**Background**

We build garden machines for a large tool brand, which sells them under its own name and renegotiates prices and supply every year. The brand wants a robotic lawn mower for private gardens whose owners don't want to attend to the mowing. It already sells the battery pack, the charging station and the boundary wire, and the mower must work with all three.

**Goals**

- Keep a lawn of up to 600 m² cut inside the wire, with a cutting width of 180 mm.
- Mow for one hour on a charge, at an average of 35 W.
- Let the owner set the cutting height by hand, from 25 mm or lower to 50 mm or higher.
- Climb slopes of 15°.
- Notice an obstacle and turn away from it.
- Have a hand-operated stop on top. The blades must stand still within 2 s of a stop or a lift.
- Keep a 12 mm test finger, pushed in level from any side, off the moving blades.
- Let the owner change blades with one hand tool.

**Constraints**

- Volume: 50,000 a year.
- Size: at most 650 × 450 × 260 mm. Mass: at most 9 kg.
- Outdoor use in sun and rain; IP44; safety to IEC 60335-2-107.
- Battery: slide-in pack, 18 V, 2 Ah, 115 × 74 × 48 mm, 0.38 kg, removable by the owner.
- Charging station: 20.5 V, 1.5 A. Two spring contacts touch the left flank 190 mm behind the nose. One lands 76 mm above the ground and 11 mm in from the flank; the other lands 83 mm up and 24 mm in. Parking varies by 30 mm either way along the flank.
- Bearings and shaft seals in catalogue sizes, so that they can be sourced again after each year's talks.

The designer's answer:

**What one charge has to cover**

A full pack holds 18 V × 2 Ah = 36 Wh, so 35 W gives 1.03 h. At 0.37 m/s and 180 mm width the mower covers 0.37 × 0.18 × 3600 = 240 m² an hour without overlap. A 600 m² lawn then takes 2.5 charges, or five if every patch is crossed twice. With about 100 minutes of charging between runs, that is some 12 hours of work.

**Two driven wheels and one that follows**

The mower steers by the speed difference of two rear wheels, and one caster carries the nose. Four driven wheels would grip better, but two more gearmotors add 2 × 0.515 = 1.03 kg. With their two wheels, that takes the 8.0 kg machine past 9 kg, even without the caster.

The wheels are 200 mm in diameter. Their motors, the battery and the main board sit near the axle, so about two thirds of the weight rests on them. The gearmotors end 52 mm from the middle, which leaves room for the 87 mm wide battery box between them. The disc turns 170 mm ahead of the axle and the caster swivels another 170 mm ahead. The caster wheel sweeps a 60 mm radius and the blade guard reaches 101 mm, so they miss each other by over 8 mm.

**Torque on the slope**

At 15° the slope pulls with 8 × 9.81 × sin 15° = 20 N. Rolling in grass adds about 8 N. At a 100 mm radius that is 1.4 N m a wheel. Each 36 mm brushless planetary gearmotor, 169:1, gives 2.0 N m continuously and 4.5 N m at peak. Grip is the tighter limit: two thirds of the weight must supply tan 15° / 0.67 = 0.40. Each tyre therefore has 48 lugs, 8 mm high.

A 6900 bearing takes each wheel's 26 N; it sits 18 mm inboard of the wheel's middle, so its own load is higher. The shaft's flat can't drive a polypropylene wheel directly: 4.5 N m on a 2 mm lever is 2,250 N on 3 × 17 mm, or 44 MPa, above the yield of about 30 MPa. A sintered stainless hexagon, 20 mm across flats, brings the pressure on the plastic down to about 3 MPa.

**Blades that give way**

A rigid bar is simpler, but the spinning parts hold ½ × 3.1×10⁻⁴ kg m² × 293² = 13 J at 2,800 rpm, and a stone would take it all. Three small blades that swing on a glass-filled nylon disc fold back instead. Each weighs 2.4 g and pulls on its pivot with about 15 N. They are 0.6 mm hardened 420 steel with two edges. Their shoulder screws seat on brass inserts, so no plastic is clamped.

A 50 W brushless motor drives the disc directly with 0.17 N m. Braking at that torque takes 3.1×10⁻⁴ × 293 / 0.17 = 0.5 s. A comb of 72 teeth hangs 5 mm below the blades and travels with them, so it guards at every cutting height. Its gaps are 5.3 to 5.5 mm at the inner edge.

**Lifting 9 N instead of 78 N**

Raising the whole chassis would mean lifting 78 N. Raising only the cutting deck, with its motor, cup, guard and disc, means about 0.9 kg, or 9 N. Three lugs on the motor's cup rest on the ramps of an acetal sleeve, which rises 0.4 mm a degree. The cup keeps 62 mm inside its guide at the lowest cut.

A dial directly over the disc would reach x = −215, into the keypad, which ends at −187. The dial therefore stands 75 mm further back and drives the sleeve through 25 and 75 teeth. Its 300° become 100° at the sleeve, which is 40 mm of height in eight steps of 5 mm. A sprung ball holds each setting with about 8 N × tan 35° × 31 mm = 0.17 N m. Even without friction, the deck's weight returns only 9 N × 144 mm / (2π × 3) = 0.07 N m to the dial.

**Noticing a lift, a knock and a hand**

A floating shell on switches would sense both lifts and knocks, but it needs a moving gap all round that grass can fill. I fix the shell and skirt. Knocks are read from an accelerometer and from the wheel currents.

For lifts, the caster slides down 10 mm and a magnet in its stem leaves a Hall sensor. The nose weighs 26 N against a spring of under 6 N, so the caster stays home on the ground. Its load acts 24 mm off the slide. With 32 mm guided when dropped, it jams only above a friction of 32 / (2 × 24) = 0.67, well over that of acetal on polypropylene. Rolling drag at the wheel eats into that margin.

The stop button's springs take 7 N at the start and 11 N at the end of its 4 mm. Its switch opens after 1.7 mm and cuts the motor supply without software. It closes again when the button is let go, so a latch or the firmware must keep the motors off after that.

**One dry box**

A tub and a lid in glass-filled polypropylene hold the three circuit boards. A 5.6 mm sponge cord, squeezed to 4 mm, seals them under 14 screws. The cord pushes with about 0.3 N/mm × 1,300 mm = 390 N, or 28 N a screw. Lip seals close the three motor shafts' exits, all in 22 × 7 mm seats. O-rings close the motor mounts, the cup guide and the dial's spindle, and a bellows closes the moving cup. The battery has its own box, with foam seals at the tub and at the door. The terminal block fills an opening in the box's floor without a seal, so the door's seal must keep water out. A membrane vent lets the housing breathe.

**Battery, station and leads**

Two keys in the box let the pack in one way only, and a spring pushes it out when the door is off. Two stainless strips, 90 mm long, meet the station's contacts; the upper one stands in a slot of the skirt. Their leads enter through a grommet. All other leads stay inside and end in plugs, with slack at the blade motor for its 40 mm of travel. The main board lies over the battery box, the wire coils sit in the nose, and the key board hangs under the lid.

**Moulds for 50,000 a year**

This volume pays for injection moulds, and nearly every large piece is moulded. Walls are mostly 3 mm on large pieces and 2.2 to 2.5 mm on covers, with ribs mostly 1.6 to 2.2 mm thick and most drafts between 0.5° and 3°. ASA takes the sun on shell, console and dial. Polypropylene takes the knocks on the skirt; it stands in the sun too, so a UV-stabilised grade has yet to be specified. Acetal slides. The tub needs three slides, for two motor seats and the battery bay. Strips and blades are stamped, pins are headed, and the disc hub is turned and milled. Gearmotors, blade motor, bearings, shaft seals and switch are bought.

**Building and opening it**

Grommet, vent, guide, sleeve and spindle go into the tub first; a pin in a notch times the gears. Deck, wheel drives, caster, battery box and boards follow. Then come lid, controls, shell and skirt, and last bellows, shield, disc, wheels and battery. One size of screw, 3.9 × 13, serves all 60 housing joints. The disc and caster come out from below.

**Check against the brief**

- 600 m² inside the wire: to be tested. Cutting width: met, 2 × (66 + 24) = 180 mm.
- One hour at 35 W: 1.03 h by calculation, with little reserve; to be tested. That holds for a full pack only. The station's 20.5 V, less the drop of the charging diode, gives each of the five cells under 4.1 V, and they are full at 4.2 V. After a charge at the station the hour is therefore likely missed, and the main board needs a stage that raises the charging voltage.
- Cutting height: met, 20 to 60 mm.
- 15° slope: torque met; grip on wet grass to be tested.
- Obstacles: missed for soft ones; hard ones are to be tested. Without a bump switch, a soft hedge may go unnoticed. The skirt's nose needs a closed pressure hose, which feels a push without a moving gap; its size, its fixing and a sealed way in for its air line are to be worked out, and how light a push it must catch is to be tested. The charging strips must move forward by as much as the hose lengthens the nose.
- Stop control: it is on top and cuts the motor supply after 1.7 mm, but isn't met until the motors are sure to stay off when it is let go. That takes a latch in the supply's switch, or firmware proven to the safety standard. Blades still within 2 s: 0.5 s by calculation, to be tested; missed when only the tail is raised. Raising only the tail doesn't drop the caster, so that case depends on the accelerometer, which must read the tilt. Up to 15° it can't tell a raised tail from a slope, and with the caster swung forward the wheels then hang (340 + 24) mm × sin 15° = 94 mm up on level ground, and higher with the nose uphill. The tail therefore needs a lift sensor of its own, whose place and sealing are to be worked out.
- Test finger: stops 2 mm short of the blades by calculation; to be tested. Its 12 mm shaft can't pass the comb, but its tip, bevelled at 37° to a radius of 2 mm, enters the gaps. A swung blade comes within about 3.5 mm of the teeth, which are 3 mm deep at their lower end, so the tip may go in by less than 6.5 mm. With 48 teeth the gaps there would be 10 mm wide and let it in by 1.4 + (5.0 − 1.9) / tan 18.5° = 10.7 mm. With 72 they are 5.7 mm, and it stops after 1.4 + (2.9 − 1.9) / tan 18.5° = 4.4 mm. The closer teeth hold back more grass.
- Blade change: met with a 3 mm hex key, but the thread lock must be renewed. Without it a screw can work loose and throw its blade, so the blade screws have a nylon patch on the thread, which locks at once, and each set of blades comes with new ones.
- Size: met, 568 × 398 × 231 mm. Mass: met, about 8.0 kg.
- Sun, IP44 and IEC 60335-2-107: to be tested.
- 50,000 a year: met in the choice of processes; the moulds are not costed.
- Battery and station: met on position and size. The 90 mm strips cover the 60 mm over which parking varies, and the 74 × 48 mm pack fits the 82 × 56 mm bay. The owner takes it out after undoing two screws. The charging voltage stays open.
- Catalogue bearings and seals: met, with 608, 6900 and 22 × 7 mm seals.

Two more points stay open. The wheel covers stand 5 mm wider than the skirt, so they take side knocks first; the four snap hooks of each must be shown to survive this, or be made stronger. The comb brushes the grass before the blades reach it, so the quality of cut needs a trial.

I haven't yet put the hose, the charging strips' move forward or the tail's sensor into the model that follows. I won't release it before these, the charging stage, the stop's latch or firmware and the skirt's grade are settled.

design.py (build123d, millimetres) builds the pieces and their assembly, and ends with product, the parts list, where each made piece names the folder of its shop programs. Its other words: bodies: what moves as one, the first standing still; joins: how the copies of a body hold; joints: a tree, each at 0 in the pose drawn; holds_by: the pair that keeps a setting, or hand, or load; lifted: off the floor for this move; flexible: thin and springy; stops: copies that meet at the end of a range; couples: gears, screws, belts and cables; followers: pushed along until they touch; rolls: how it runs on the floor; springs: their two ends; cables: drawn only; order: each copy with the way it comes from, and how far; show: about six seconds of the product at work; along: threaded on before the wire is fixed; limbs: a latch, tab or flap that bends as part of its piece; yearly: how many are made in a year; spec: the ratings, loads, sizes and flows of such a product; drives: what moves each axis; unit: two parts of one bought reducer or screw. Part 1 of 3:

FILE: design.py
"""Robotic lawn mower for 600 m2: two rear drive wheels, one caster, a disc with three swinging blades that cut a 180 mm circle.

The origin lies on the ground under the rear axle; the nose points to -x and the left flank is -y.
Plans are half outlines seen from above, nose to tail: (x, y), with a corner radius where the sides are straight.
"""
import functools
import math

from build123d import *


# ---- general
WALL = 3.0  # large mouldings
THIN = 2.5  # covers and small mouldings
RIB = 1.8
DRAFT = 1.0
FINE_DRAFT = 0.6  # ribs, bores and sliding faces
SHUT_OFF = 4  # lean of the edges at which a mould's halves shut on each other
BIG_SCREW = 3.9  # thread-forming screws of the housing
SMALL_SCREW = 2.9  # of boards and shield
PILOT = {BIG_SCREW: 3.1, SMALL_SCREW: 2.3}
CLEAR = {BIG_SCREW: 4.6, SMALL_SCREW: 3.5, 3: 3.4, 4: 4.5}
BOSS = {BIG_SCREW: 8.0, SMALL_SCREW: 6.4}
CORD = 2.0  # O-rings
CORD_GROOVE = (2.8, 1.5)  # width, depth
FINE_CORD = 1.0  # O-rings of the stop switch and the rain electrodes
FINE_GROOVE = (1.3, 0.8)
BEARING_608 = (8, 22, 7, 12.5)  # bore, outside, width, inner ring
BEARING_6900 = (10, 22, 6, 13.8)
SEAT_GRIP = 0.05  # of a bearing in its moulded seat
LIP_SEAL = (22, 7)  # outside, width
INSERT = (5.6, 8, 8, 1)  # headed M4 heat-set insert: its hole, length under the head, head, its height
INSERT_BOSS = 11.5
BOARD_T = 1.6
BOARD_CORNER = 3

# ---- drive wheels
TYRE_D = 200
AXLE_Z = TYRE_D / 2
TYRE_W = 36
WHEEL_Y = 170
TYRE_ROOT_R = 92
LUGS = 24  # in each of two staggered rows
LUG_W = (10, 6)  # at root and tip
RIM_R = 86
RIM_W = 34
WHEEL_RIBS = 8
WHEEL_PHASE = 9
COVER_D = 165
COVER_Z = 16  # back of the cover, from the wheel's middle
COVER_T = 2.2
DOME = (104, 84, 11)  # foot and top diameter, height
COVER_HOOK = (58, 24, 10, 1.8, 0.7, 0.6)  # x, y, width, thickness, barb, fall of its catching face, which lets it prise off
PRY_NOTCH = (10, 2.5, -112.5)  # in the cover's edge, for a screwdriver: width, depth, angle
COVER_CATCH = -WALL / 2 - 0.2
HUB_AF = 20  # hexagon that drives the wheel
HUB_Z = (-5, 9, 12)  # its inner face, shoulder and outer face
HUB_NECK_D = 14

# ---- wheel gearmotors and their mounts
GEAR_RATIO = 169
GEARMOTOR_Y = 146  # flange face
GEARMOTOR = ((42, 8), (32, 38), (36, 48))  # diameter and length of flange, gearbox, motor
GEARMOTOR_PCD = 35
GEARMOTOR_SPIGOT = 3
WHEEL_SHAFT_D = 10
WHEEL_SHAFT_FLAT = 4  # from the axis
MOUNT_Y = 134  # where the mount seats on the tub
MOUNT_BORE = 48
MOUNT_SCREWS = [(x, z) for x in (-25, 25) for z in (-22, 22)]
MOUNT_FLANGE = (62, 56, 3.5)
MOUNT_NOSE = 18

# ---- shell
SHELL_PLAN = [(-430, 0), (-426, 45), (-409, 90), (-383, 129), (-345, 157), (-290, 174), (-220, 186), (-150, 192), (-80, 194), (0, 193), (50, 192), (83, 191), (104, 186), (117, 172), (123, 145), (127, 105), (130, 55), (131, 0)]
SHELL_FOOT = 70  # height at which the plan holds
SHELL_DRAFT = 3
SHELL_BLEND = 2.5  # between its top and its sides
# x, crown z, shoulder y, shoulder z, fall of the flank for each mm outward
SHELL_ROWS = [(-445, 108, 86, 97, 0.7), (-405, 153, 97, 139, 0.8), (-360, 184, 108, 171, 0.88), (-305, 204, 123, 194, 0.92), (-240, 218, 135, 208, 0.86), (-175, 226, 141, 216, 0.76),
              (-110, 229, 146, 220, 0.68), (-50, 228, 148, 219, 0.62), (0, 224, 150, 214, 0.6), (50, 212, 151, 202, 0.6), (95, 191, 151, 182, 0.6), (140, 158, 151, 152, 0.6)]
FENDER_Y = (113, 152, 188)  # inner step, crest, outer edge
FENDER_ROWS = [(-100, 174, 176, 168), (-70, 196, 202, 195), (-40, 209, 215, 208), (-10, 217, 222, 214), (25, 218, 222, 213), (60, 209, 211, 199), (88, 196, 196, 183), (114, 181, 183, 174), (140, 164, 173, 167)]  # x, z at these
SHELL_HEM = [(-470, 79), (-375, 85), (-321, 94), (-211, 117), (-105, 132)]  # lower edge: x, z
TAIL_HEM = [(96, 136), (106, 128), (114, 126), (170, 126)]
TAIL_NOTCH = (82, 104, 142)  # hand hold: half widths at its top and foot, height
TAIL_SEAM = (116, 1.4, 0.5)  # from each fender's step down to the hem: y, width, depth
ARCH_R = 106
ARCH_Y = 146
SHELF = (-225, 45, 76, 190)  # carries the surround: from x, to x, inner y, top z
SHELL_POSTS = [(-276, 138, 172), (-150, 142, 196), (95, 127, 170)]  # where the shell stands on the lid
LABEL = (-134, 153, 30, 38)  # x, z, width, height
LABEL_T = 0.3

# ---- top surround
SEAM_PLAN = [(-343, 0), (-342, 30), (-339, 56), (-331, 73), (-313, 82), (-280, 89), (-225, 98), (-150, 106), (-80, 109), (-20, 106), (35, 97), (72, 88), (93, 79), (104, 63), (109, 35), (111, 0)]
SEAM_FOOT = 165
SEAM_GAP = 0.4
SURROUND_BLEND = 2
SURROUND_Y = 120
SURROUND_ROWS = [(-360, 184, 169), (-305, 205, 195), (-240, 219, 210), (-175, 226, 219), (-110, 229, 223), (-50, 229, 223), (0, 228, 221), (45, 221, 213), (85, 209, 201), (125, 192, 184)]  # x, crown z, z at SURROUND_Y
# x, floor z, half width of the floor, half width and z at the rim
DISH_ROWS = [(-330, 207, 46, 56, 214), (-305, 198, 52, 68, 208), (-270, 197, 57, 79, 211), (-220, 199, 58, 87, 218), (-150, 201, 57, 95, 225), (-80, 201, 57, 98, 226),
             (-20, 201, 54, 96, 225), (20, 201, 47, 90, 222), (50, 202, 40, 79, 217), (72, 206, 36, 65, 215), (92, 217, 34, 52, 223)]
SCOOP_PLAN = [(-292, 56, 12), (-250, 70, 60), (-146, 80, 14), (-118, 50, 10)]
SCOOP_Z = 195
SCOOP_LEAN = 15
SURROUND_HEM = [(-360, 176), (-290, 184), (-240, SHELF[3]), (55, SHELF[3]), (125, 166)]
SURROUND_SCREWS = [(-190, 91), (-85, 92), (20, 84)]

# ---- console, keypad, stop button, rain sensor
CONSOLE_PLAN = [(-309, 51, 6), (-262, 61, 80), (-40, 62, 80), (2, 54, 40), (45, 28, 6)]
CONSOLE_GAP = 1.0
CONSOLE_Z = 212
CONSOLE_KNEE_X = -150  # ahead of this the top falls toward the nose
CONSOLE_SLOPE = 6.5
CONSOLE_BEVEL = (13, 11)  # width, height
CONSOLE_FEET = [(-262, 69), (-195, 69), (-45, 70)]
CONSOLE_FOOT = (19, 6.5, 8)  # its side, half distance and height of its gussets
CONSOLE_RIBS = [(-282, 186), (-179, 200.8)]  # across it, ahead of the keypad and behind: x, lower edge
CONSOLE_CHEEK = (-262, -200, -190, 44, 3)  # beside the keypad: x of its start, crest and end, inner y, height
DRAIN_SLOT = (-301, 70, 33, 2.5)  # across its nose: x in the middle, radius, half angle, width
DRAIN_STEP = (-287, 0.8)  # behind the slot: x, depth
KEYPAD_X = -228
KEYPAD = (82, 84, 14)  # length, width, corner
KEYPAD_FLANGE = (2.5, 1.2)  # width, thickness
KEYPAD_GROOVE = 1.2  # round the panel
KEYPAD_TOP = 0.5  # over the console
FOIL = (74, 76, 10)  # closes keys and window against rain: length, width, corner
FOIL_T = 0.15
KEYPAD_SEAL = (5, 5)  # soft closed-cell EPDM foam, which pushes with 50 N in all: width, thickness
MAT = (24, 64, 4)  # length, width, corner
MAT_T = 1.5
KEY_WEB = 0.8
WINDOW = (-21, 26, 56)  # x from the keypad's middle, length, width
WINDOW_T = 1.0
KEY_X = 13
KEY_Y = (-21, -7, 7, 21)
KEY = 12
KEY_ROW = KEY_Y[-1] - KEY_Y[0] + KEY
KEY_DISH = (26, 68, 8.5, 8)  # in the panel, round the keys; the foil spans it unglued and gives to a finger: length, width, corner, slope
STOP_PLAN = [(-29, 12, 30), (-26, 34, 5), (-4, 35, 20), (20, 21, 4)]
STOP_X = -6
STOP_TOP = 227
STOP_RIDGE = (1.8, 4)  # along its middle: height over STOP_TOP, slope to each side
STOP_BLEND = 3.2
STOP_TRAVEL = 4
STOP_STEM_D = 12.5
STOP_GAP = 0.7  # from the stem to the switch's plunger
STOP_SWITCH = (12.4, 2, 8, 8, 18)  # flange, its height, bush, its length, depth with the body
PLUNGER = (9, 2, 4)  # cap, its height, travel
PANEL_NUT = (10, 2)  # M8 x 0.75: across flats, thickness
STOP_SPRING_AT = (-11, 21)
STOP_SPRING = (9, 0.7, 7, 31)  # outside, wire, coils, free length
RAIN = (65, 15, 21, 207)  # x, length, width, top z
RAIN_WELL = 2
ELECTRODE = (3, 6, 1.2, 12, 4)  # shank, head, head height, length, y

# ---- height dial and its gearing
DIAL_X = -95
DIAL_D = 85
DIAL_FOOT_D = 90
DIAL_Z = (208.5, 230)
DIAL_GRIPS = 6
DIAL_CAP_D = 57
DIAL_FLOOR_Z = 220  # top of the spindle
DIAL_TURN = 300
CLICKS = 9  # one for each 5 mm of cut
CAP_HOOK = (20, 0, 8, 1.2, 0.6, 0.4)  # as the wheel cover's
CAP_PEG = (20, 5.4)  # y, diameter
DETENT_R = 31
DETENT_BALL_D = 5
DETENT_NOTCH = (1.6, 35)  # depth, slope
DETENT_SPRING = (4.8, 0.6, 9, 19)  # outside, wire, coils, free length
DETENT_FITTED = 14
MODULE = 1.5
PINION_TEETH = 25
SLEEVE_TEETH = 75
BACKLASH = 0.3
GEAR_Z = (114, 120)
TIMING_PIN = (1.6, 3)  # on a tooth of the sleeve under each ramp's middle; it stands in the notch of the spindle's shroud: diameter, height
JOURNAL = (14, 190, 207)  # spindle in the lid: diameter, from z, to z
SPINDLE_TIP = (10.6, 4)  # diameter, flat from the axis
PIVOT_D = 13.6

# ---- cutting deck
CUT_X = DIAL_X - MODULE * (PINION_TEETH + SLEEVE_TEETH) / 2
CUT_HEIGHT = 40  # as set; the heights of the deck's pieces count from the blades
CUT_TRAVEL = 40
RAMPS = 3
SLEEVE_TURN = DIAL_TURN * PINION_TEETH / SLEEVE_TEETH
RAMP_RISE = CUT_TRAVEL / SLEEVE_TURN  # mm a degree
SLEEVE_R = (39.2, 43.1)
CUP_R = 34
CUP_Z = (24, 31, 112)  # foot, floor, top of the lugs
CUP_CROWN = 22  # the wall goes on above the lugs, so that 62 mm are guided at the lowest cut
CUP_WINDOWS = [(0, 8), (120, 8), (240, 8), (26, 30)]  # in the crown, over the lugs and for the cables: angle, width
LUG = (4, 8, 45)  # width, height, reach
CUP_PLAY = 0.3
GUIDE_Z = (92, 176)
GUIDE_R = (38.2, 38.8)  # under and over its flange
GUIDE_FLANGE_R = 66
GUIDE_SCREW_R = 60
GUIDE_SCREWS = (6, 30)  # close round the O-ring, so that flange and floor stay shut on it: count, first angle
GUIDE_RING_D = 105
BLADE_MOTOR = (57, 55, 8, 38)  # diameter, length, shaft, screw circle
MOTOR_SPIGOT = (18, 2.5)  # centres the motor on the lip seal: diameter, height
SHAFT_FLAT = 3.5  # from the axis
SHAFT_LEAD = (6.6, 2)  # cone that leads the shaft through the seal, to DIN 3760: end diameter, length
SHIELD_R = (23.5, 80, 97)
COMB = (72, 3, 95, 101, -5)  # finger guard round the blades, with gaps under 6, which stop the test finger's tip: teeth, thickness, inner and outer radius, lower end
SHIELD_SCREW_R = 28
BELLOWS = (1.0, 4, 7, 2)  # EPDM of 40 Shore A: wall, lower and upper cuff, land of a fold
BELLOWS_LIP = (31.6, 1.5, 0.3)  # the shield clamps it under the cup: inside radius, thickness, squeeze
BELLOWS_FOLDS = (56, 40, 53)  # inside radii: so deep that the deck's own weight draws it out
TIE = (3.6, 1.2, 6.4, 6.2, 4.6)  # strap width and thickness; head length, width and height
TIE_ANGLE = -60  # its head stands between two of the guide's bosses
DISC_R = 76
DISC_Z = (1, 11)  # underside at the rim and in the middle
DISC_SCREW_R = 11
DISC_HUB = (32, 8, 13, 5)  # diameter and thickness of flange and pilot
HUB_SOCKET = (10, 2)  # blind, with a flat; the end screw draws the shaft onto its floor: depth, corner radius
BLADES = 3
BLADE_PIVOT_R = 66
BLADE = (35, 18, 0.6, 11)  # length, width, thickness, hole from its inner end
BLADE_HOLE = 6.3
BLADE_BEVEL = 15
BLADE_SOCKET = (3, 2)  # across flats, depth
BLADE_SCREW = (10, 2.4, 6, 1.2, 9)  # head, its height, shoulder, its length, thread length
BLADE_RELIEF = (3.1, 1.2)  # at the thread's end, so that the shoulder seats: diameter, length

# ---- chassis
TUB_PLAN = [(-372, 62, 30), (-265, 122, 30), (90, 122, 30)]
TUB_DRAFT = 1.5
TUB_FLOOR_Z = (48, 104)  # under the battery, over disc and caster
TUB_STEP_X = -62
RIM_Z = 140  # floor of the gasket's groove
LID_Z = 144
GASKET_D = 5.6  # EPDM sponge cord, which pushes with 0.3 N a mm
GROOVE_W = 6.6
FLANGE_W = 9
BOSS_OUT = 13.5  # screws stand so far outside the wall
BOSS_FOOT_Z = 126
EAR = [(-8, 16, 1), (6, 4, 5)]  # of each screw; x points away from the wall
EAR_RIBS = (5.5, 8)  # on the lid, beside the screw's head: half distance, height
SKIRT_SPLAY = 30  # of the two gussets at each of the skirt's bosses
POST_FOOT = [(-30, 28, 1), (12, 6, 9)]  # of each of the shell's posts; x points away from the wall
POST_WEB = ((-2, 6), (-31, 15), 2.6)  # two of them tie the post to the hood: from, to, thickness
GUARD = (102, 72)  # wall that closes the room over the blade shield: radius, lower edge
LID_TOP = [(-385, 150), (-300, 180), (55, 180), (100, 162)]
LID_TOP_Z = LID_TOP[1][1]
SPINE_PLAN = [(-278, 47, 14), (-30, 47, 40), (22, 32, 12)]
SPINE_Z = 200
GROMMET_AT = (-252, -88)
VENT_AT = (-252, 88)
FLOOR_HOLE = 12
MAIN_BOARD = (8, 132, 130, 168)  # x, z, length, width
MAIN_SCREWS = [(-45, 62), (62, 62)]
SENSOR_BOARD = (-338, 143, 32, 110)
SENSOR_SCREWS = [(-343, 32)]
KEY_BOARD = (-239, 181, 64, 76)
KEY_SCREWS = [(-263, 31), (-226, 32)]
TACT_H = 9.5
KEY_GAP = 0.35  # from the middle of a key's plunger to its switch

# ---- battery bay
BAY = (82, 56, 86)  # inside width and height at the mouth, middle z
BAY_X = (-24, 100)  # outside of its floor, seat on the tub
BAY_SCREWS = [(y, z) for y in (-55, 55) for z in (-24, 24)]
DOOR = (128, 74, 7)  # width, height, depth
TAIL_PANEL = (206, 82, 12, 83.5)  # flange of the box: width, height, depth, middle z
TAIL_RIBS = (72, 86)
DOOR_SCREW_Y = 55
DOOR_GRIPS = (24, -15, 30, 18)  # y, z, width, height
BAY_SEAL = (4.5, 3, 1)  # closed-cell EPDM foam: width, thickness, squeeze
BATTERY = (115, 74, 48)
PACK_GROOVE = (14, 4, 5, 85)  # two in its top; the bay's keys enter them: y, width, depth, length
TERMINAL = (34, 14, 22)  # width, height, y of its screws
TERMINAL_OFFSET = 2.5  # its screws lie above the middle, so that it fits one way only
EJECT_SPRING = (13, 1.1, 11, 50)  # pushes the pack 28 mm out when the door is off: outside, wire, coils, free length
EJECT_FITTED = 20
EJECT_AT = (0, -17)

# ---- skirt and charging strips
SKIRT_PLAN = [(-440, 78, 150), (-362, 161, 95), (-178, 192, 250), (-80, 193, 40)]
SKIRT_Z = 33
SKIRT_LIP = 5  # raised edge along its foot
SKIRT_HEEL = [(-111, 33), (-105, 66)]  # front of the lip where it turns up the rear edge: x, z
SKIRT_LEDGE = (66, 77, 12, 25)  # foot and top of the bevel, its width, depth of the slot
SKIRT_BLOCK = (-196, 93, 110, 12)  # front x, foot and top of its round, width of the round
SKIRT_END = [(-110, 33), (-96, 43), (-99, 61), (-122, 91), (-124, 140)]  # rear edge: x, z
STRIP = (90, 0.8, 10, 30)  # length, thickness, width, half distance of the legs
STRIP_ALONG = 112  # middle of the strips along the straight of the flank
STRIP_LEG = (6.3, 15)  # tabs 6.3 x 0.8 to DIN 46244: width, length
STRIP_BARB = (0.45, 2.2)  # height, length
STRIP_CATCH = (4.7, 3.3)  # where the barbs of the lower and the upper strip stand on their legs

# ---- caster
CASTER_X = -340
CASTER_D = 72
CASTER_W = 30
CASTER_TRAIL = 24
CASTER_DROP = 10
CASTER_BEARING_Z = (92, 115)
FORK = (17.5, 4, 78, 90)  # inner y of the legs, their thickness, underside of the crown, top of the boss
STEM_D = 7.98
STEM_TOP = 138.5
STEM_CLIP = (7, 14, 0.9)  # DIN 6799: groove, outside, thickness
AXLE_D = 6
AXLE_CLIP = (5, 11, 0.7)
LIFT_MAGNET = (5, 3)
CARRIER_R = (13.4, 14.2)  # holds both bearings and slides in the tower: its tube, its six ribs
CARRIER_RIBS = (0, 36, 108, 180, 252, 324)  # angles from the tail; the first ends under the window
CARRIER_TOP = 136  # the tube goes on round the spring, so that the dropped caster is guided over more than its trail
CLIP_WINDOW = 15  # in the rear of the tube, over the upper bearing: the stem's clip goes in here
CARRIER_LUG = (4, 18.8, (150, 210))  # two, in grooves of the tower, ahead of the fork: width, reach, angles
CARRIER_PLAY = 0.25
TOWER_ROOF = (139, 141)  # closes the tub; the lift sensor reads the magnet through it
LIFT_SPRING = (20, 1.2, 7, 32)  # pushes the caster down with 5.7 to 1.9 N: outside, wire, coils, free length
KEEPER_R = 23  # a screw and washer under each groove catch the lug
KEEPER_WASHER = (4.3, 12, 1)

# ---- sockets on the boards: x, y from the board's middle, and turn
MAIN_SOCKETS = {"battery": (-58, -20, 90), "charger": (-58, -44, 90), "blade motor": (-58, 12, 90), "blade Hall": (-58, 36, 90),
                "left motor": (4, -77, 0), "left Hall": (28, -77, 0), "right motor": (4, 77, 0), "right Hall": (28, 77, 0),
                "sensor": (-34, -77, 0), "keypad": (-34, 77, 0), "stop": (58, 42, 90), "rain": (58, -42, 90)}
SENSOR_SOCKET = (11, 0, 90)
KEY_SOCKET = (-1, 32, 0)


# ======================================================================= drawing aids
def tan(degrees):
    return math.tan(math.radians(degrees))


def cos(degrees):
    return math.cos(math.radians(degrees))


def polar(r, degrees, x=0.0, y=0.0):
    return x + r * cos(degrees), y + r * cos(degrees - 90)


def round_about(r, count, start=0.0, x=0.0):
    return [polar(r, start + k * 360 / count, x) for k in range(count)]


def both(points):
    """Each place and its mirror image on the other flank."""
    return [(p[0], side * p[1], *p[2:]) for p in points for side in ((-1, 1) if p[1] else (1,))]


def at(places, shape):
    return [shape.moved(Location((p[0], p[1], 0))) for p in places]


def spun(shape, count, start=0.0):
    return [shape.rotate(Axis.Z, start + k * 360 / count) for k in range(count)]


def box(x0, x1, y0, y1, z0, z1):
    return Solid.make_box(x1 - x0, y1 - y0, z1 - z0, Plane((x0, y0, z0)))


def across(points, y0=-300, y1=300):
    """A side outline (x, z), drawn across the mower."""
    return Solid.extrude(Face(Wire.make_polygon([(x, y0, z) for x, z in points])), (0, y1 - y0, 0))


def along(points, x0, x1):
    """A cross outline (y, z), drawn along the mower."""
    return Solid.extrude(Face(Wire.make_polygon([(x0, y, z) for y, z in points])), (x1 - x0, 0, 0))


def turned(points):
    """An outline (r, z), turned about Z."""
    return Solid.revolve(Face(Wire.make_polygon([(r, 0, z) for r, z in points])), 360, Axis.Z)


def rod(d, z0, z1):
    return turned([(0, z0), (d / 2, z0), (d / 2, z1), (0, z1)])


def post(d, root, tip, draft=DRAFT):
    """A round post or core pin of diameter d at its tip, which thickens toward its root."""
    return turned([(0, root), (d / 2 + abs(tip - root) * tan(draft), root), (d / 2, tip), (0, tip)])


def collar(bore, d, root, tip, draft=FINE_DRAFT):
    """A tube with that bore and diameter at its tip, which thickens on both sides toward its root."""
    more = abs(tip - root) * tan(draft)
    return turned([(bore / 2 - more, root), (d / 2 + more, root), (d / 2, tip), (bore / 2, tip)])


def pilot(screw, mouth, floor):
    """The cored hole for a thread-forming screw, with its lead-in."""
    r, way = PILOT[screw] / 2, math.copysign(1, floor - mouth)
    return turned([(0, mouth), (r + 0.4, mouth), (r, mouth + 0.6 * way), (r - (abs(floor - mouth) - 0.6) * tan(0.52), floor), (0, floor)])


def hexagon(af, z0, z1, draft=0.0):
    """A hexagon of that width across flats at z0, which narrows by its draft toward z1."""
    sizes = ((af, z0), (af - 2 * abs(z1 - z0) * tan(draft), z1))
    return Solid.make_loft([Wire.make_polygon([(*p, z) for p in round_about(w / math.sqrt(3), 6)]) for w, z in sizes], ruled=True)


def rib(a, b, root, tip, thick=RIB):
    """A straight rib from a to b (x, y), drafted from its root."""
    way, less = (Vector(b) - Vector(a)).normalized(), abs(tip - root) * tan(FINE_DRAFT)
    side = Vector(-way.Y, way.X)
    return Solid.make_loft([Wire.make_polygon([Vector(*p, z) + way * (end * d) + side * (s * (thick / 2 - d)) for p, end, s in ((a, 1, -1), (b, -1, -1), (b, -1, 1), (a, 1, 1))])
                            for z, d in ((root, 0), (tip, less))], ruled=True)


def sector(r0, r1, half, root, tip):
    """A curved rib of that size at its tip, half degrees to each side of +X."""
    wires = []
    for z, d in ((root, abs(tip - root) * tan(FINE_DRAFT)), (tip, 0)):
        inner, outer = ([Vector(*polar(r, k * (half + math.degrees(d / r))), z) for k in (-1, 0, 1)] for r in (r0 - d, r1 + d))
        wires.append(Wire([Edge.make_three_point_arc(*outer), Edge.make_line(outer[2], inner[2]), Edge.make_three_point_arc(*inner[::-1]), Edge.make_line(inner[0], outer[0])]))
    return Solid.make_loft(wires, ruled=True)


def shifted(points, offsets):
    """A chain of points, each of its sides moved to the right by its offset."""
    ways = [(Vector(b) - Vector(a)).normalized() for a, b in zip(points, points[1:])]
    moves = [Vector(w.Y, -w.X) * d for w, d in zip(ways, offsets)]
    out = [Vector(points[0]) + moves[0]]
    for p, u, v, m, n, d, e in zip(points[1:], ways, ways[1:], moves, moves[1:], offsets, offsets[1:]):
        turn = u.cross(v).Z
        out.append(Vector(p) + ((m + n) / (1 + u.dot(v)) if d == e or abs(turn) < 0.15 else m + u * ((n - m).cross(v).Z / turn)))
    return [*out, Vector(points[-1]) + moves[-1]]


def lowered(points, wall):
    """A side profile (x, z), nose to tail, moved inward by wall."""
    return [(p.X, p.Y) for p in shifted(points, [wall] * (len(points) - 1))]


def outline(plan, inset=0.0, z=0.0):
    """The whole outline of a plan with straight sides and round corners."""
    ring = [*plan, *((x, -y, r) for x, y, r in plan[::-1])]
    corners = shifted([p[:2] for p in (ring[-1], *ring, ring[0])], [inset] * (len(ring) + 1))[1:-1]
    arcs = []
    for k, (corner, (_, _, radius)) in enumerate(zip(corners, ring)):
        u, v = ((corners[j % len(ring)] - corner).normalized() for j in (k - 1, k + 1))
        half, r, corner = u.get_angle(v) / 2, max(radius - inset, 0.5), corner + Vector(0, 0, z)
        arcs.append((corner + u * (r / tan(half)), corner + (u + v).normalized() * (r / cos(90 - half) - r), corner + v * (r / tan(half))))
    return Wire([e for a, b in zip(arcs, [*arcs[1:], arcs[0]]) for e in (Edge.make_three_point_arc(*a), Edge.make_line(a[2], b[0]))])


def slab(plan, levels):
    """That outline lofted through levels (z, inset)."""
    return Solid.make_loft([outline(plan, inset, z) for z, inset in levels], ruled=True)


def oblong(length, width, radius, x=0.0):
    return [(x - length / 2, width / 2, radius), (x + length / 2, width / 2, radius)]


def pad(length, width, radius, z0, z1, draft=DRAFT, x=0.0):
    """A rounded block or pocket of that size at z0, which narrows by its draft toward z1."""
    return slab(oblong(length, width, radius, x), [(z0, 0), (z1, abs(z1 - z0) * tan(draft))])


def flowing(half, levels):
    """A smooth symmetric outline through its half (x, y), lofted through levels (z, inset)."""
    knots = [0.0]
    for a, b in zip(half, half[1:]):
        knots.append(knots[-1] + math.dist(a, b))
    ends = [(0, 1, 0), (0, -1, 0)]
    curve = Edge.make_spline([Vector(p) for p in half], ends, parameters=knots, scale=False)
    ways = [curve.tangent_at(Vector(p)) for p in half]
    wires = []
    for z, inset in levels:
        points = [Vector(x + w.Y * inset, y - w.X * inset * bool(y), z) for (x, y), w in zip(half, ways)]
        right = Edge.make_spline(points, ends, parameters=knots, scale=False)
        wires.append(Wire([right, right.mirror(Plane.XZ)]))
    return Solid.make_loft(wires, ruled=True)


def sculpted(stations, blends, wall, close_z):
    """A loft along X through stations (x, [(y, z), ...]) whose corners are blended, lowered by wall and closed at close_z."""
    wires = []
    for k, (x, points) in enumerate(stations):
        (xa, before), (xb, after) = stations[max(k - 1, 0)], stations[min(k + 1, len(stations) - 1)]
        offsets = []
        for j, (a, b) in enumerate(zip(points, points[1:])):
            drift = (Vector(after[j]) + Vector(after[j + 1]) - Vector(before[j]) - Vector(before[j + 1])) / (2 * (xb - xa))
            offsets.append(wall * math.hypot(1, drift.cross((Vector(b) - Vector(a)).normalized()).Z))
        chain = [Vector(x, p.X, p.Y) for p in shifted(points, offsets)]
        edges, start = [], chain[0]
        for a, b, c, share in zip(chain, chain[1:], chain[2:], blends):
            first, last = b + (a - b) * share[0], b + (c - b) * share[1]
            edges += [Edge.make_line(start, first), Edge.make_bezier(first, b, last)]
            start = last
        rest = [start, chain[-1], Vector(x, chain[-1].Y, close_z), Vector(x, chain[0].Y, close_z), chain[0]]
        wires.append(Wire(edges + [Edge.make_line(a, b) for a, b in zip(rest, rest[1:])]))
    return Solid.make_loft(wires)


def upper_edges(body, draft, z):
    """The edges above z along which the body's two drafted sides end."""
    sides = [f for f in body.faces() if abs(f.normal_at().Z - cos(90 - draft)) < 0.01]
    return [e for f in sorted(sides, key=lambda f: f.area)[-2:] for e in f.edges() if e.center().Z > z and abs(e.center().Y) > 0.5]


def crowned(crown, z):
    """Height of the corner whose blend gives that crown between two shoulders at z."""
    return z + (crown - z) / 0.55


def spur_gear(teeth, z0, z1, start):
    """An involute gear of MODULE and 20 degrees, with a tooth at the angle start."""
    pitch = MODULE * teeth / 2
    base, tip, root = pitch * cos(20), pitch + MODULE, pitch - 1.25 * MODULE
    involute = lambda r: math.degrees(math.tan(a := math.acos(min(base / r, 1))) - a)
    half = lambda r: math.degrees((math.pi * MODULE - BACKLASH) / 4 / pitch) + involute(pitch) - involute(r)
    edges = []
    for k in range(teeth):
        point = lambda r, side, k=k: Vector(*polar(r, start + k * 360 / teeth + side * half(r)), z0)
        edges += [Edge.make_three_point_arc(point(root, -1), point(pitch, -1), point(tip, -1)), Edge.make_line(point(tip, -1), point(tip, 1)),
                  Edge.make_three_point_arc(point(tip, 1), point(pitch, 1), point(root, 1)), Edge.make_line(point(root, 1), point(root, -1, k + 1))]
    return Solid.extrude(Face(Wire(edges)), (0, 0, z1 - z0))


def hooks(size, root, catch):
    """Snap hooks that hang from root and catch outward, along X, under the height catch."""
    x, y, width, thick, barb, fall = size
    end, less = catch - fall - 4 * barb - 0.6, (root - catch) * tan(FINE_DRAFT)
    side = across([(x - thick - less, root), (x, root), (x, catch), (x + barb, catch - fall), (x + barb - 0.02, catch - fall - 0.6), (x - 0.3, end), (x - thick + 0.05, end)])
    hook = side & along([(-width / 2 - less, root), (width / 2 + less, root), (width / 2 - 0.06, end), (-width / 2 + 0.06, end)], 0, 2 * x)
    return [h for one in at(both([(0, y)]), hook) for h in spun(one, 2)]


def hook_slots(size, z0, z1):
    x, y, width, thick, barb, _ = size
    slot = box(x - thick - barb - 0.6, x + 0.1, -width / 2 - 0.3, width / 2 + 0.3, z0, z1)
    return [s for one in at(both([(0, y)]), slot) for s in spun(one, 2)]


def cord_groove(d, face, way):
    """The face groove for an O-ring whose cord lies on the diameter d."""
    w, deep = CORD_GROOVE
    return turned([((d - w) / 2, face), ((d + w) / 2, face), ((d + w) / 2 - 0.05, face + way * deep), ((d - w) / 2 + 0.05, face + way * deep)])


# ======================================================================= shell, surround, skirt
@functools.cache
def shell_body(wall=0.0):
    """The shell as a solid from its foot up; with wall, the room inside it."""
    edge, foot = 215, SHELL_FOOT - wall
    stations = [(x, [(-edge, z - fall * (edge - y)), (-y, z), (0, crowned(top, z)), (y, z), (edge, z - fall * (edge - y))]) for x, top, y, z, fall in SHELL_ROWS]
    back = sculpted(stations, [(0.05, 0.03), (0.9, 0.9), (0.03, 0.05)], wall, -20)
    step, crest, rim = FENDER_Y
    stations = [(x, [(step - 10, a - 22), (step, a), (crest, b), (edge - 5, b + (c - b) * (edge - 5 - crest) / (rim - crest))]) for x, a, b, c in FENDER_ROWS]
    fender = sculpted(stations, [(0.06, 0.04), (0.1, 0.07)], wall, 0)
    sides = flowing(SHELL_PLAN, [(foot, wall), (foot + 180, wall + 180 * tan(SHELL_DRAFT))])
    body = (back.fuse(fender, fender.mirror(Plane.XZ)) & sides).solid()
    return body if wall else body.fillet(SHELL_BLEND, upper_edges(body, SHELL_DRAFT, SHELL_FOOT + 20))


def shell_hem():
    """All that lies under the shell's lower edge: hem, wheel arches and hand hold."""
    top, foot, z = TAIL_NOTCH
    tail_x, tail_z = TAIL_HEM[-1]
    under = across([*SHELL_HEM, *TAIL_HEM, (tail_x, 20), (SHELL_HEM[0][0], 20)])
    notch = along([(-foot - 1, tail_z - 1), (-top, z), (top, z), (foot + 1, tail_z - 1)], 100, tail_x)
    arches = [Solid.make_cylinder(ARCH_R, 150, Plane((0, side * ARCH_Y, AXLE_Z), z_dir=(0, side, 0))) & box(-200, 200, -300, 300, AXLE_Z, 300) for side in (-1, 1)]
    return under.fuse(notch, *arches)


def seam(inset, lean):
    """The outline that parts surround and shell, leaning inward by lean."""
    return flowing(SEAM_PLAN, [(SEAM_FOOT, inset), (SEAM_FOOT + 80, inset + 80 * tan(lean))])


def shelf_field(grow=0.0):
    """Both shelves of the shell, seen from above."""
    x0, x1, y, z = SHELF
    field = pad(x1 - x0 + 2 * grow, 50 + 2 * grow, 4, z - WALL + grow, 240, -SHUT_OFF)
    return at(both([((x0 + x1) / 2, y + 25)]), field)


def tail_seams():
    """A fine V-groove down each side of the tail."""
    y, wide, deep = TAIL_SEAM
    low, high = (max((p for p, _ in shell_body().find_intersection_points(Axis((0, y, z), (1, 0, 0)))), key=lambda p: p.X) for z in (TAIL_HEM[-1][1] - 2, TAIL_NOTCH[2] + 20))
    groove = Solid.extrude(Face(Wire.make_polygon([low + (-deep, 0, 0), low + (deep, -wide, 0), low + (deep, wide, 0)])), (high - low) * 1.6)
    return [groove, groove.mirror(Plane.XZ)]


def make_shell():
    x0, x1, y, z = SHELF
    shelves = [seam(-SEAM_GAP - THIN, -FINE_DRAFT) & field for field in shelf_field()]
    bosses = [post(BOSS[BIG_SCREW], 240, top, FINE_DRAFT).cut(pilot(BIG_SCREW, top, 241)).moved(Location((x, y))) for x, y, top in both(SHELL_POSTS)]
    opening = seam(-SEAM_GAP, -FINE_DRAFT).cut(*(box(x0 - 5, x1 + 5, *sorted((side * (y - 5), side * 140)), 150, z) for side in (-1, 1)))
    with BuildPart() as shell:
        add(shell_body())
        add(shell_body(WALL).cut(*shelves, *bosses), mode=Mode.SUBTRACT)
        add(shell_hem(), mode=Mode.SUBTRACT)
        add(opening, mode=Mode.SUBTRACT)
        add(tail_seams(), mode=Mode.SUBTRACT)
        add(at(both(SURROUND_SCREWS), rod(CLEAR[BIG_SCREW], z - WALL - 1, z + 1)), mode=Mode.SUBTRACT)
    return shell.part


def label_place():
    """The label's seat on the left flank."""
    x, z, width, height = LABEL
    point, normal = min(shell_body().find_intersection_points(Axis((x, -300, z), (0, 1, 0))), key=lambda hit: hit[0].Y)
    return Location(Plane(point, x_dir=Vector(0, 0, 1).cross(normal), z_dir=normal))


def make_label():
    with BuildPart() as label:
        with BuildSketch():
            RectangleRounded(LABEL[2], LABEL[3], 1.5)
        extrude(amount=LABEL_T)
    return label.part


@functools.cache
def surround_body(wall=0.0):
    """The surround as a solid, with its dish and the scoop beside the keypad; with wall, the room under it."""
    stations = [(x, [(-SURROUND_Y, z), (0, crowned(top, z)), (SURROUND_Y, z)]) for x, top, z in SURROUND_ROWS]
    top = sculpted(stations, [(0.95, 0.95)], wall, 150)
    stations = []
    for x, floor, a, b, rim in DISH_ROWS:
        y, z = b + (b - a) * 0.4, rim + (rim - floor) * 0.4
        stations.append((x, [(-y, z), (-a, floor), (a, floor), (y, z)]))
    dish = sculpted(stations, [(0.3, 0.15), (0.15, 0.3)], wall, 260)
    scoop = slab(SCOOP_PLAN, [(SCOOP_Z - wall, -0.8 * wall), (SCOOP_Z - wall + 40, -0.8 * wall - 40 * tan(SCOOP_LEAN))])
    body = (top & seam(wall, FINE_DRAFT)).solid()
    body = body if wall else body.fillet(SURROUND_BLEND, upper_edges(body, FINE_DRAFT, SEAM_FOOT + 5))
    return body.cut(dish).cut(scoop).solid()


def surround_hem():
    return across([*SURROUND_HEM, (SURROUND_HEM[-1][0], 130), (SURROUND_HEM[0][0], 130)])


def make_top_surround():
    x, length, width, top = RAIN
    boss = post(BOSS[BIG_SCREW] - 0.4, 240, SHELF[3], FINE_DRAFT).cut(pilot(BIG_SCREW, SHELF[3], 241))
    with BuildPart() as surround:
        add(surround_body())
        add(surround_body(THIN).cut(*at(both(SURROUND_SCREWS), boss)), mode=Mode.SUBTRACT)
        add(surround_hem(), mode=Mode.SUBTRACT)
        add(slab(CONSOLE_PLAN, [(180, 0.3), (230, -0.6)]), mode=Mode.SUBTRACT)
        add(pad(length + 2.4, width + 2.4, 5, 215, 195, x=x), mode=Mode.SUBTRACT)
    return surround.part


@functools.cache
def skirt_body(wall=0.0):
    """The skirt as a solid: a bumper with a bevel and a slot, and a block ahead of each wheel; with wall, the room inside it."""
    foot, top, bevel, deep = SKIRT_LEDGE
    x, low, high, blend = SKIRT_BLOCK
    inward = lambda profile: [*((z, i) for i, z in lowered([p[::-1] for p in profile], wall)[:-1]), (profile[-1][0], profile[-1][1] + wall)]
    lip = [(SKIRT_Z - 2 * wall, -1), (SKIRT_Z + SKIRT_LIP, -0.8), (SKIRT_Z + SKIRT_LIP + 1.2 + wall, 0.2)]
    bumper = [*lip, (low, 1.5), (low + 7, 3.5), (high - 4, blend - 3), (high, blend + 1), (BOSS_FOOT_Z - wall, blend + 2)]
    slot = [(2 * foot - top, 1 - bevel), (top, 1 + bevel), (top + 0.5, deep), (BOSS_FOOT_Z + 10, deep + 1.5)]
    front = lowered([(-480, 58), (x - 22, 58), (x + 16, 97), (x + 22, 108), (x + 26, BOSS_FOOT_Z + 5)], wall)
    return slab(SKIRT_PLAN, inward(bumper)).cut(across([*front, (-480, front[-1][1])]).cut(slab(SKIRT_PLAN, inward(slot)))).solid()


def skirt_end():
    """All that lies behind the skirt's rear edge."""
    return across([*SKIRT_END, (0, SKIRT_END[-1][1]), (0, SKIRT_Z)])


def wheel_wells(wall):
    """The walls that close the skirt ahead of the wheels."""
    edge = SKIRT_END[1:]
    inner, foot, y = lowered(edge, -wall), edge[0][1], TUB_PLAN[1][1] + 3
    side = across([(inner[0][0], foot), *inner[1:], (0, inner[-1][1]), (0, foot)]) & along([(y + 1.2, foot), (250, foot), (250, 150), (y, 150)], -200, 10)
    return [side, side.mirror(Plane.XZ)]


def flank_place():
    """On the straight of the left flank: X along it toward the tail, Y inward."""
    a, b = (Vector(x, -y) for x, y, r in SKIRT_PLAN[1:3])
    way = (b - a).normalized()
    return Location(Plane(a + way * STRIP_ALONG, x_dir=way, z_dir=(0, 0, 1)))


def strip_seats():
    """Inner face of the legs and height of the skirt there, for the lower and the upper strip."""
    foot, top, bevel, deep = SKIRT_LEDGE
    return (6, foot + 5 * (top - foot) / bevel), (deep - 0.4, top + 0.5)


def make_skirt():
    length, t, width, leg_x = STRIP
    slots = [box(x - STRIP_LEG[0] / 2, x + STRIP_LEG[0] / 2, y - t, y, z - 7, z + 3).moved(flank_place()) for y, z in strip_seats() for x in (-leg_x, leg_x)]
    with BuildPart() as skirt:
        add(skirt_body())
        add(slab(SKIRT_PLAN, [(SKIRT_Z + 1, -0.9), (SKIRT_HEEL[1][1], -0.3)]) & across([*SKIRT_HEEL, (0, SKIRT_HEEL[1][1]), (0, SKIRT_Z)]))
        add(skirt_body(WALL).cut(*wheel_wells(WALL)), mode=Mode.SUBTRACT)
        add(skirt_end(), mode=Mode.SUBTRACT)
        add(slab(TUB_PLAN, [(110, -2), (130, -2.4)]), mode=Mode.SUBTRACT)
        add(at(skirt_screws(), rod(CLEAR[BIG_SCREW] + 0.6, BOSS_FOOT_Z - WALL - 1, BOSS_FOOT_Z + 1)), mode=Mode.SUBTRACT)
        add(at(both(SHELL_POSTS[:2]), rod(10, BOSS_FOOT_Z - WALL - 1, BOSS_FOOT_Z + 1)), mode=Mode.SUBTRACT)  # a driver reaches the shell's screws
        add(slots, mode=Mode.SUBTRACT)
    return skirt.part


STRIP_BEND = 90 - math.degrees(math.atan2(SKIRT_LEDGE[1] - SKIRT_LEDGE[0], SKIRT_LEDGE[2]))
STRIP_ROOT = 2.5  # of each leg, between blade and bend
STRIP_GRIP = 0.06  # the legs are so much wider than their slots


def strip_leg(catch):
    """A leg that hangs from y = 0; its barbs catch under the skirt's wall."""
    half, (barb, ramp), end = (STRIP_LEG[0] + STRIP_GRIP) / 2, STRIP_BARB, STRIP_LEG[1]
    side = [(half, 0), (half, -catch), (half + barb, -catch), (half, -catch - ramp), (half, 1.5 - end), (half - 1, -end)]
    return [*((-x, y) for x, y in side), *side[::-1]]


def strip_blank(leg, root=0.0):
    """A charging strip in the flat: the blade lies above y = 0, and the legs hang from y = -root."""
    length, t, width, leg_x = STRIP
    legs = [(x + a, b - root * bool(b)) for x in (-leg_x, leg_x) for a, b in leg]
    return [(-length / 2, 0), *legs, (length / 2, 0), (length / 2, width - 2), (length / 2 - 2, width), (2 - length / 2, width), (-length / 2, width - 2)]


def make_upper_strip():
    with BuildPart() as strip:
        with BuildSketch():
            Polygon(*strip_blank(strip_leg(STRIP_CATCH[1])), align=None)
        extrude(amount=STRIP[1])
    return strip.part


def make_lower_strip():
    """The blade lies on the bevel; its legs are bent down to stand upright."""
    length, t, width, leg_x = STRIP
    leg = strip_leg(STRIP_CATCH[0])
    half, hinge = leg[-1][0], Axis((0, -STRIP_ROOT, 2 * t), (-1, 0, 0))
    straight = Solid.extrude(Face(Wire.make_polygon([(x, y - STRIP_ROOT, 0) for x, y in leg])), (0, 0, t))
    bend = Solid.revolve(Face(Wire.make_polygon([(x, -STRIP_ROOT, z) for x, z in ((-half, 0), (half, 0), (half, t), (-half, t))])), STRIP_BEND, hinge)
    with BuildPart() as strip:
        with BuildSketch():
            Polygon(*strip_blank([(-half, 0), (-half, -STRIP_ROOT), (half, -STRIP_ROOT), (half, 0)]), align=None)
        extrude(amount=t)
        with Locations((-leg_x, 0), (leg_x, 0)):
            add([bend, straight.rotate(hinge, STRIP_BEND)])
    return strip.part


def strip_places():
    (low_y, low_z), (high_y, high_z) = strip_seats()
    t = STRIP[1]
    corner = Location((0, low_y, low_z), (90 - STRIP_BEND, 0, 0)) * Location((0, STRIP_ROOT + t * tan(STRIP_BEND / 2), t), (0, 180, 0))
    return flank_place() * corner, flank_place() * Location((0, high_y, high_z), (90, 0, 0))


# ======================================================================= chassis
FLOOR_TOP = TUB_FLOOR_Z[1] + WALL
MAT_FLOOR = THIN + KEYPAD_FLANGE[1] + MAT_T + 0.05  # the lid lies so far under the console's top
DETENT_AT = (DIAL_X + DETENT_R, 0)
DETENT_Z = DIAL_Z[0] + DETENT_NOTCH[0] - DETENT_BALL_D / 2 / cos(DETENT_NOTCH[1])
DETENT_FLOOR = DETENT_Z - DETENT_BALL_D / 2 - DETENT_FITTED
DECK_TOP = CUT_HEIGHT + CUT_TRAVEL / 2 + CUP_Z[2]
CARRIER_Z = (CASTER_BEARING_Z[0], CASTER_BEARING_Z[0] + CASTER_DROP, CARRIER_TOP)  # foot, underside of the lugs, top
LIFT_SEAT_Z = CASTER_BEARING_Z[1] + BEARING_608[2]  # the lift spring stands on the upper bearing
KEEPERS = [polar(KEEPER_R, a, CASTER_X) for a in CARRIER_LUG[2]]
PLUNGER_TOP = SPINE_Z + STOP_SWITCH[1] + PLUNGER[2] + PLUNGER[1]
MOUNT_AT = [Location((0, side * GEARMOTOR_Y, AXLE_Z), (-90 * side, 0, 0)) for side in (-1, 1)]  # Z points outward
BAY_AT = Location(Plane((BAY_X[1], 0, BAY[2]), x_dir=(0, 1, 0), z_dir=(1, 0, 0)))  # Z points to the tail, Y up
KEYPAD_AT = Location((KEYPAD_X, 0, CONSOLE_Z - (CONSOLE_KNEE_X - KEYPAD_X) * tan(CONSOLE_SLOPE)), (0, -CONSOLE_SLOPE, 0))


def on_keypad(x):
    """Where a place on the sloping keypad lies on the lid."""
    return (KEYPAD_AT * Location((x, 0, -MAT_FLOOR))).position.X


def on_bow(share):
    """A screw's place beside the slanted wall of the nose."""
    a, b = shifted([p[:2] for p in TUB_PLAN[:2]], [-BOSS_OUT])
    return tuple(a + (b - a) * share)[:2]


def lid_screws():
    side = TUB_PLAN[1][1] + BOSS_OUT
    return both([(TUB_PLAN[0][0] - BOSS_OUT, 32), on_bow(0.55), (-215, side), (-120, side), (-48, side), (48, side), (TUB_PLAN[2][0] + BOSS_OUT, 80)])


def skirt_screws():
    side = TUB_PLAN[1][1] + BOSS_OUT
    return both([(TUB_PLAN[0][0] - BOSS_OUT, 0), on_bow(0.22), (-240, side), (-135, side)])


def beside_wall(point):
    """A place outside the tub, with X pointing away from the nearest wall."""
    point = Vector(point[:2])
    return Location(Plane(point, x_dir=point - outline(TUB_PLAN).closest_points(point)[0], z_dir=(0, 0, 1)))


def guide_screws():
    return round_about(GUIDE_SCREW_R, *GUIDE_SCREWS, CUT_X)


def tub_inset(z):
    return (RIM_Z - z) * tan(TUB_DRAFT)


@functools.cache
def tub_body(wall=0.0):
    """The tub as a solid; with wall, the room inside it."""
    low, high = TUB_FLOOR_Z
    top = LID_Z - 0.3 + wall
    sides = slab(TUB_PLAN, [(low + wall, tub_inset(low) + 5 + 0.4 * wall), (low + 5 + 0.4 * wall, tub_inset(low + 5) + wall), (top, tub_inset(top) + wall)])
    step = lowered([(-400, high), (TUB_STEP_X - 8, high), (TUB_STEP_X - 3, high - 5), (TUB_STEP_X, low + 5), (TUB_STEP_X + 10, low - 5)], -wall)
    return sides.cut(across([*step, (-400, step[-1][1])])).solid()


def tower(floor, top):
    """A board's post, and the pin that cores it from below."""
    foot, end = BOSS[SMALL_SCREW] / 2 + 1.5 + (top - floor) * tan(2.5), top - 12.5
    outer = turned([(0, floor - 1), (foot, floor - 1), (BOSS[SMALL_SCREW] / 2 + 1.5, end + 1), (BOSS[SMALL_SCREW] / 2 + 0.2, end + 3), (BOSS[SMALL_SCREW] / 2, top), (0, top)])
    return outer, [turned([(0, floor - WALL), (foot - THIN, floor - WALL), (2.2, end), (0, end)]), pilot(SMALL_SCREW, top, top - 10)]


def caster_tower():
    """The closed tower in which the caster's carrier slides, and the core that forms it from below."""
    foot, lug_z, top = CARRIER_Z
    wide, reach, angles = CARRIER_LUG
    under, roof = TOWER_ROOF
    floor, head, dome = TUB_FLOOR_Z[1] + 1, top + WALL, LIFT_SPRING[0] / 2 + 0.4
    bore = lambda z: CARRIER_R[1] + CARRIER_PLAY + (lug_z - z) * tan(0.52)
    d, start, end, width = 2 * bore(foot) + 2 * THIN, dome + 1.5, reach + 0.5, wide + 1
    outer = [post(d, floor, foot), post(d - 0.4, floor, head), post(2 * dome + 2 * THIN, top, roof),
             *(pad(end + THIN, width + 2 * THIN, 3, floor, z, x=(end + THIN) / 2).rotate(Axis.Z, a) for a in angles for z in (foot, LIFT_SEAT_Z + THIN)),
             *(b for z in (foot, foot + 16) for b in at([polar(KEEPER_R, a) for a in angles], post(BOSS[BIG_SCREW], floor, z))),
             *(rib(polar(bore(foot), a), polar(27, a), floor, LIFT_SEAT_Z - 4, 2.2) for a in (-60, 0, 60))]
    core = turned([(0, foot), (bore(foot) + 0.6, foot), (bore(foot + 1), foot + 1), (bore(LIFT_SEAT_Z), LIFT_SEAT_Z), (bore(LIFT_SEAT_Z) - (top - LIFT_SEAT_Z) * tan(FINE_DRAFT), top),
                   (dome + 0.8, top), (dome + 0.2, top + 1), (dome, under), (0, under)])
    return outer, [core, *(pad(end - start, width, 0.6, foot, LIFT_SEAT_Z, 0.52, (start + end) / 2).rotate(Axis.Z, a) for a in angles)]

def make_chassis_tub():
    low, high = TUB_FLOOR_Z
    bosses = lid_screws() + skirt_screws()
    guard_r, guard_z = GUARD
    ring, (wide, deep) = (GUIDE_RING_D + CORD) / 2, CORD_GROOVE
    gusset = lambda angle: rib((-3, 0), (-(BOSS_OUT + 1.5) / cos(angle), 0), RIM_Z - WALL, BOSS_FOOT_Z + 0.3, 2.2).rotate(Axis.Z, angle)
    seat, wall_y = MOUNT_Y - GEARMOTOR_Y, TUB_PLAN[1][1] - WALL - GEARMOTOR_Y
    bay_w, bay_h, wall_x = BAY[0] + 2 * THIN + 1, BAY[1] + 2 * THIN + 1, TUB_PLAN[2][0] - WALL - 1 - BAY_X[1]
    with BuildPart() as tub:
        add(tub_body())
        # flange with the gasket's groove; each boss stands on a broad ear, and is tied to the rim and to the wall
        add(slab(TUB_PLAN, [(RIM_Z - WALL - 0.5, 1), (RIM_Z - WALL, -FLANGE_W), (LID_Z - 0.3, 0.2 - FLANGE_W)]))
        add([s.moved(beside_wall(p)) for p in bosses for s in (slab(EAR, [(RIM_Z - WALL, 0), (RIM_Z, 0.05)]), rib((-5.5, 0), (-3, 0), RIM_Z, LID_Z - 0.5, WALL))])
        add([gusset(a).moved(beside_wall(p)) for places, angles in ((lid_screws(), [0]), (skirt_screws(), [-SKIRT_SPLAY, SKIRT_SPLAY])) for p in places for a in angles])
        add(at(bosses, post(BOSS[BIG_SCREW] - 0.2, RIM_Z, LID_Z)) + at(bosses, post(BOSS[BIG_SCREW] - 0.2, RIM_Z - WALL, BOSS_FOOT_Z)))
        add(slab(TUB_PLAN, [(RIM_Z, -GROOVE_W), (LID_Z, -GROOVE_W - 0.1)]).cut(slab(TUB_PLAN, [(RIM_Z, 0), (LID_Z, 0.2)])), mode=Mode.SUBTRACT)
        add(at(lid_screws(), pilot(BIG_SCREW, LID_Z, BOSS_FOOT_Z)), mode=Mode.SUBTRACT)
        add(at(skirt_screws(), pilot(BIG_SCREW, BOSS_FOOT_Z, LID_Z)), mode=Mode.SUBTRACT)
        # seats of the motor mounts and the battery box
        for place in MOUNT_AT:
            add(post(MOUNT_BORE + 2 * WALL + 1, wall_y - 1, seat).moved(place))
            add([b.moved(place) for b in at(MOUNT_SCREWS, post(BOSS[BIG_SCREW], wall_y, seat))])
        add(pad(bay_w + 2 * WALL + 1, bay_h + 2 * WALL + 1, 11, wall_x, -BAY_SEAL[1] + BAY_SEAL[2]).moved(BAY_AT))
        add([b.moved(BAY_AT) for b in at(BAY_SCREWS, post(BOSS[BIG_SCREW], wall_x, 0))])
        add(tub_body(WALL), mode=Mode.SUBTRACT)
        for place in MOUNT_AT:
            add(post(MOUNT_BORE - 0.4, seat, seat - 19, FINE_DRAFT).moved(place), mode=Mode.SUBTRACT)
            add([h.moved(place) for h in at(MOUNT_SCREWS, pilot(BIG_SCREW, seat, seat - 13.2))], mode=Mode.SUBTRACT)
        add(pad(bay_w, bay_h, 7.5, 0, wall_x - 3, FINE_DRAFT).moved(BAY_AT), mode=Mode.SUBTRACT)
        add([h.moved(BAY_AT) for h in at(BAY_SCREWS, pilot(BIG_SCREW, 0, -11.5))], mode=Mode.SUBTRACT)
        # the groove for the guide's O-ring; under the floor its bead, the wall over the shield, ribs, bosses of the guide
        with Locations((CUT_X, 0)):
            add(turned([(ring - wide + 0.5, high), (ring - wide + 1, high - deep), (ring + wide, high - deep), (ring + wide + deep, high)]))
            add(cord_groove(2 * ring, FLOOR_TOP, -1), mode=Mode.SUBTRACT)
            add(collar(2 * guard_r, 2 * guard_r + 3.2, high + 1, guard_z) & box(-200, TUB_STEP_X - 12 - CUT_X, -200, 200, 0, 200))
            add(spun(rib((GUIDE_SCREW_R + 2.5, 0), (guard_r + 1, 0), high + 1, high - 9), *GUIDE_SCREWS))
        add([rib((x, y), (TUB_PLAN[0][0] + 8, y), high + 1, high - 9) for x, y in both([(CUT_X - math.sqrt((guard_r + 1) ** 2 - 50 ** 2), 50)])])
        add(at(guide_screws(), post(BOSS[BIG_SCREW], high + 1, high - 10)))
        add(at(guide_screws(), pilot(BIG_SCREW, FLOOR_TOP, FLOOR_TOP - 11)), mode=Mode.SUBTRACT)
        add(at([(CUT_X, 0)], rod(2 * GUIDE_R[0] + 0.4, high - 1, FLOOR_TOP + 1)), mode=Mode.SUBTRACT)
        add(at([GROMMET_AT, VENT_AT], rod(FLOOR_HOLE, high - 1, FLOOR_TOP + 1)), mode=Mode.SUBTRACT)
        # the caster's tower
        with Locations((CASTER_X, 0)):
            outer, cores = caster_tower()
            add(outer)
            add(cores, mode=Mode.SUBTRACT)
        add(at(KEEPERS, pilot(BIG_SCREW, CARRIER_Z[0], CARRIER_Z[0] + 13)), mode=Mode.SUBTRACT)
        # posts of the boards
        for places, floor, top in ((both(MAIN_SCREWS), low + WALL, MAIN_BOARD[1]), (both(SENSOR_SCREWS), FLOOR_TOP, SENSOR_BOARD[1])):
            outer, pins = tower(floor, top)
            add(at(places, outer))
            add([p for pin in pins for p in at(places, pin)], mode=Mode.SUBTRACT)
        # ribs that stiffen the floor and lead the cables
        add([rib((-305, y), (TUB_STEP_X - 12, y), FLOOR_TOP - 1, FLOOR_TOP + 12) for y in (-73, 73)])
        add([rib((x, -73), (x, 73), FLOOR_TOP - 1, FLOOR_TOP + 10) for x in (-290, -250)])
        # in the well: ribs beside the battery box, and saddles under the motors' tails
        well = tub_body(WALL / 2)
        add([rib((TUB_STEP_X - 5, y), (TUB_PLAN[2][0], y), low + 1, AXLE_Z - 24, 2) & well for _, y in both([(0, 51), (0, 96)])])
        cradle = rod(GEARMOTOR[2][0] + 0.8, -150, 150).moved(Location((0, 0, AXLE_Z), (90, 0, 0)))
        add([rib((-28, y), (28, y), low + 1, AXLE_Z - 6, 2.2).cut(cradle) for _, y in both([(0, 76), (0, 86)])])
        add([rib((x, y), (x, math.copysign(TUB_PLAN[1][1], y)), low + 1, AXLE_Z - 28, 2) & well for x, y in both([(-27, 51), (27, 51)])])
    return tub.part


def make_lid_gasket():
    path = outline(TUB_PLAN, -GROOVE_W / 2)
    with BuildPart() as gasket:
        with BuildSketch(Plane(path @ 0, z_dir=path % 0)):
            Circle(GASKET_D / 2)
        sweep(path=path)
    return gasket.part


def console_top(x):
    """Height of the console's sloping top."""
    return CONSOLE_Z - (CONSOLE_KNEE_X - x) * tan(CONSOLE_SLOPE)


def console_profile(wall=0.0):
    """Side view of all that lies under the console's top."""
    top = lowered([(-330, console_top(-330)), (CONSOLE_KNEE_X, CONSOLE_Z), (70, CONSOLE_Z)], wall)
    return [*top, (top[-1][0], 150), (top[0][0], 150)]


@functools.cache
def lid_body(wall=0.0):
    """The lid as a solid, with its spine, the rain sensor's turret and the shell's posts; with wall, the room inside it."""
    foot, inset = LID_Z - 3 - wall, WALL + 0.6 + wall * 0.85
    top = lowered(LID_TOP, wall)
    hood = slab(TUB_PLAN, [(foot, inset + (-0.2 if wall else 0.5)), (LID_Z, inset), (LID_Z + 50, inset + 50 * tan(3))]) & across([*top, (top[-1][0], 130), (top[0][0], 130)])
    knee = [tuple((KEYPAD_AT * Location((x, 0, -MAT_FLOOR))).position)[::2] for x in (-70, KEYPAD[0] / 2)]
    ridge = lowered([*knee, (knee[1][0] + 6, SPINE_Z), (40, SPINE_Z)], wall)
    spine = slab(SPINE_PLAN, [(170, wall - 0.5), (210, wall + 1.5)]) & across([*ridge, (ridge[-1][0], 160), (ridge[0][0], 160)])
    x, length, width, z = RAIN
    turret = slab(oblong(length, width, 4, x), [(165, -0.8 + wall * 0.8), (z - wall * (WALL + RAIN_WELL + 1) / WALL, wall * 0.8)])
    posts = [post(15.5 - 1.7 * wall, LID_Z - wall, top - wall, 1.5).moved(Location((x, y))) for x, y, top in both(SHELL_POSTS)]
    return hood.fuse(spine, turret, *posts)
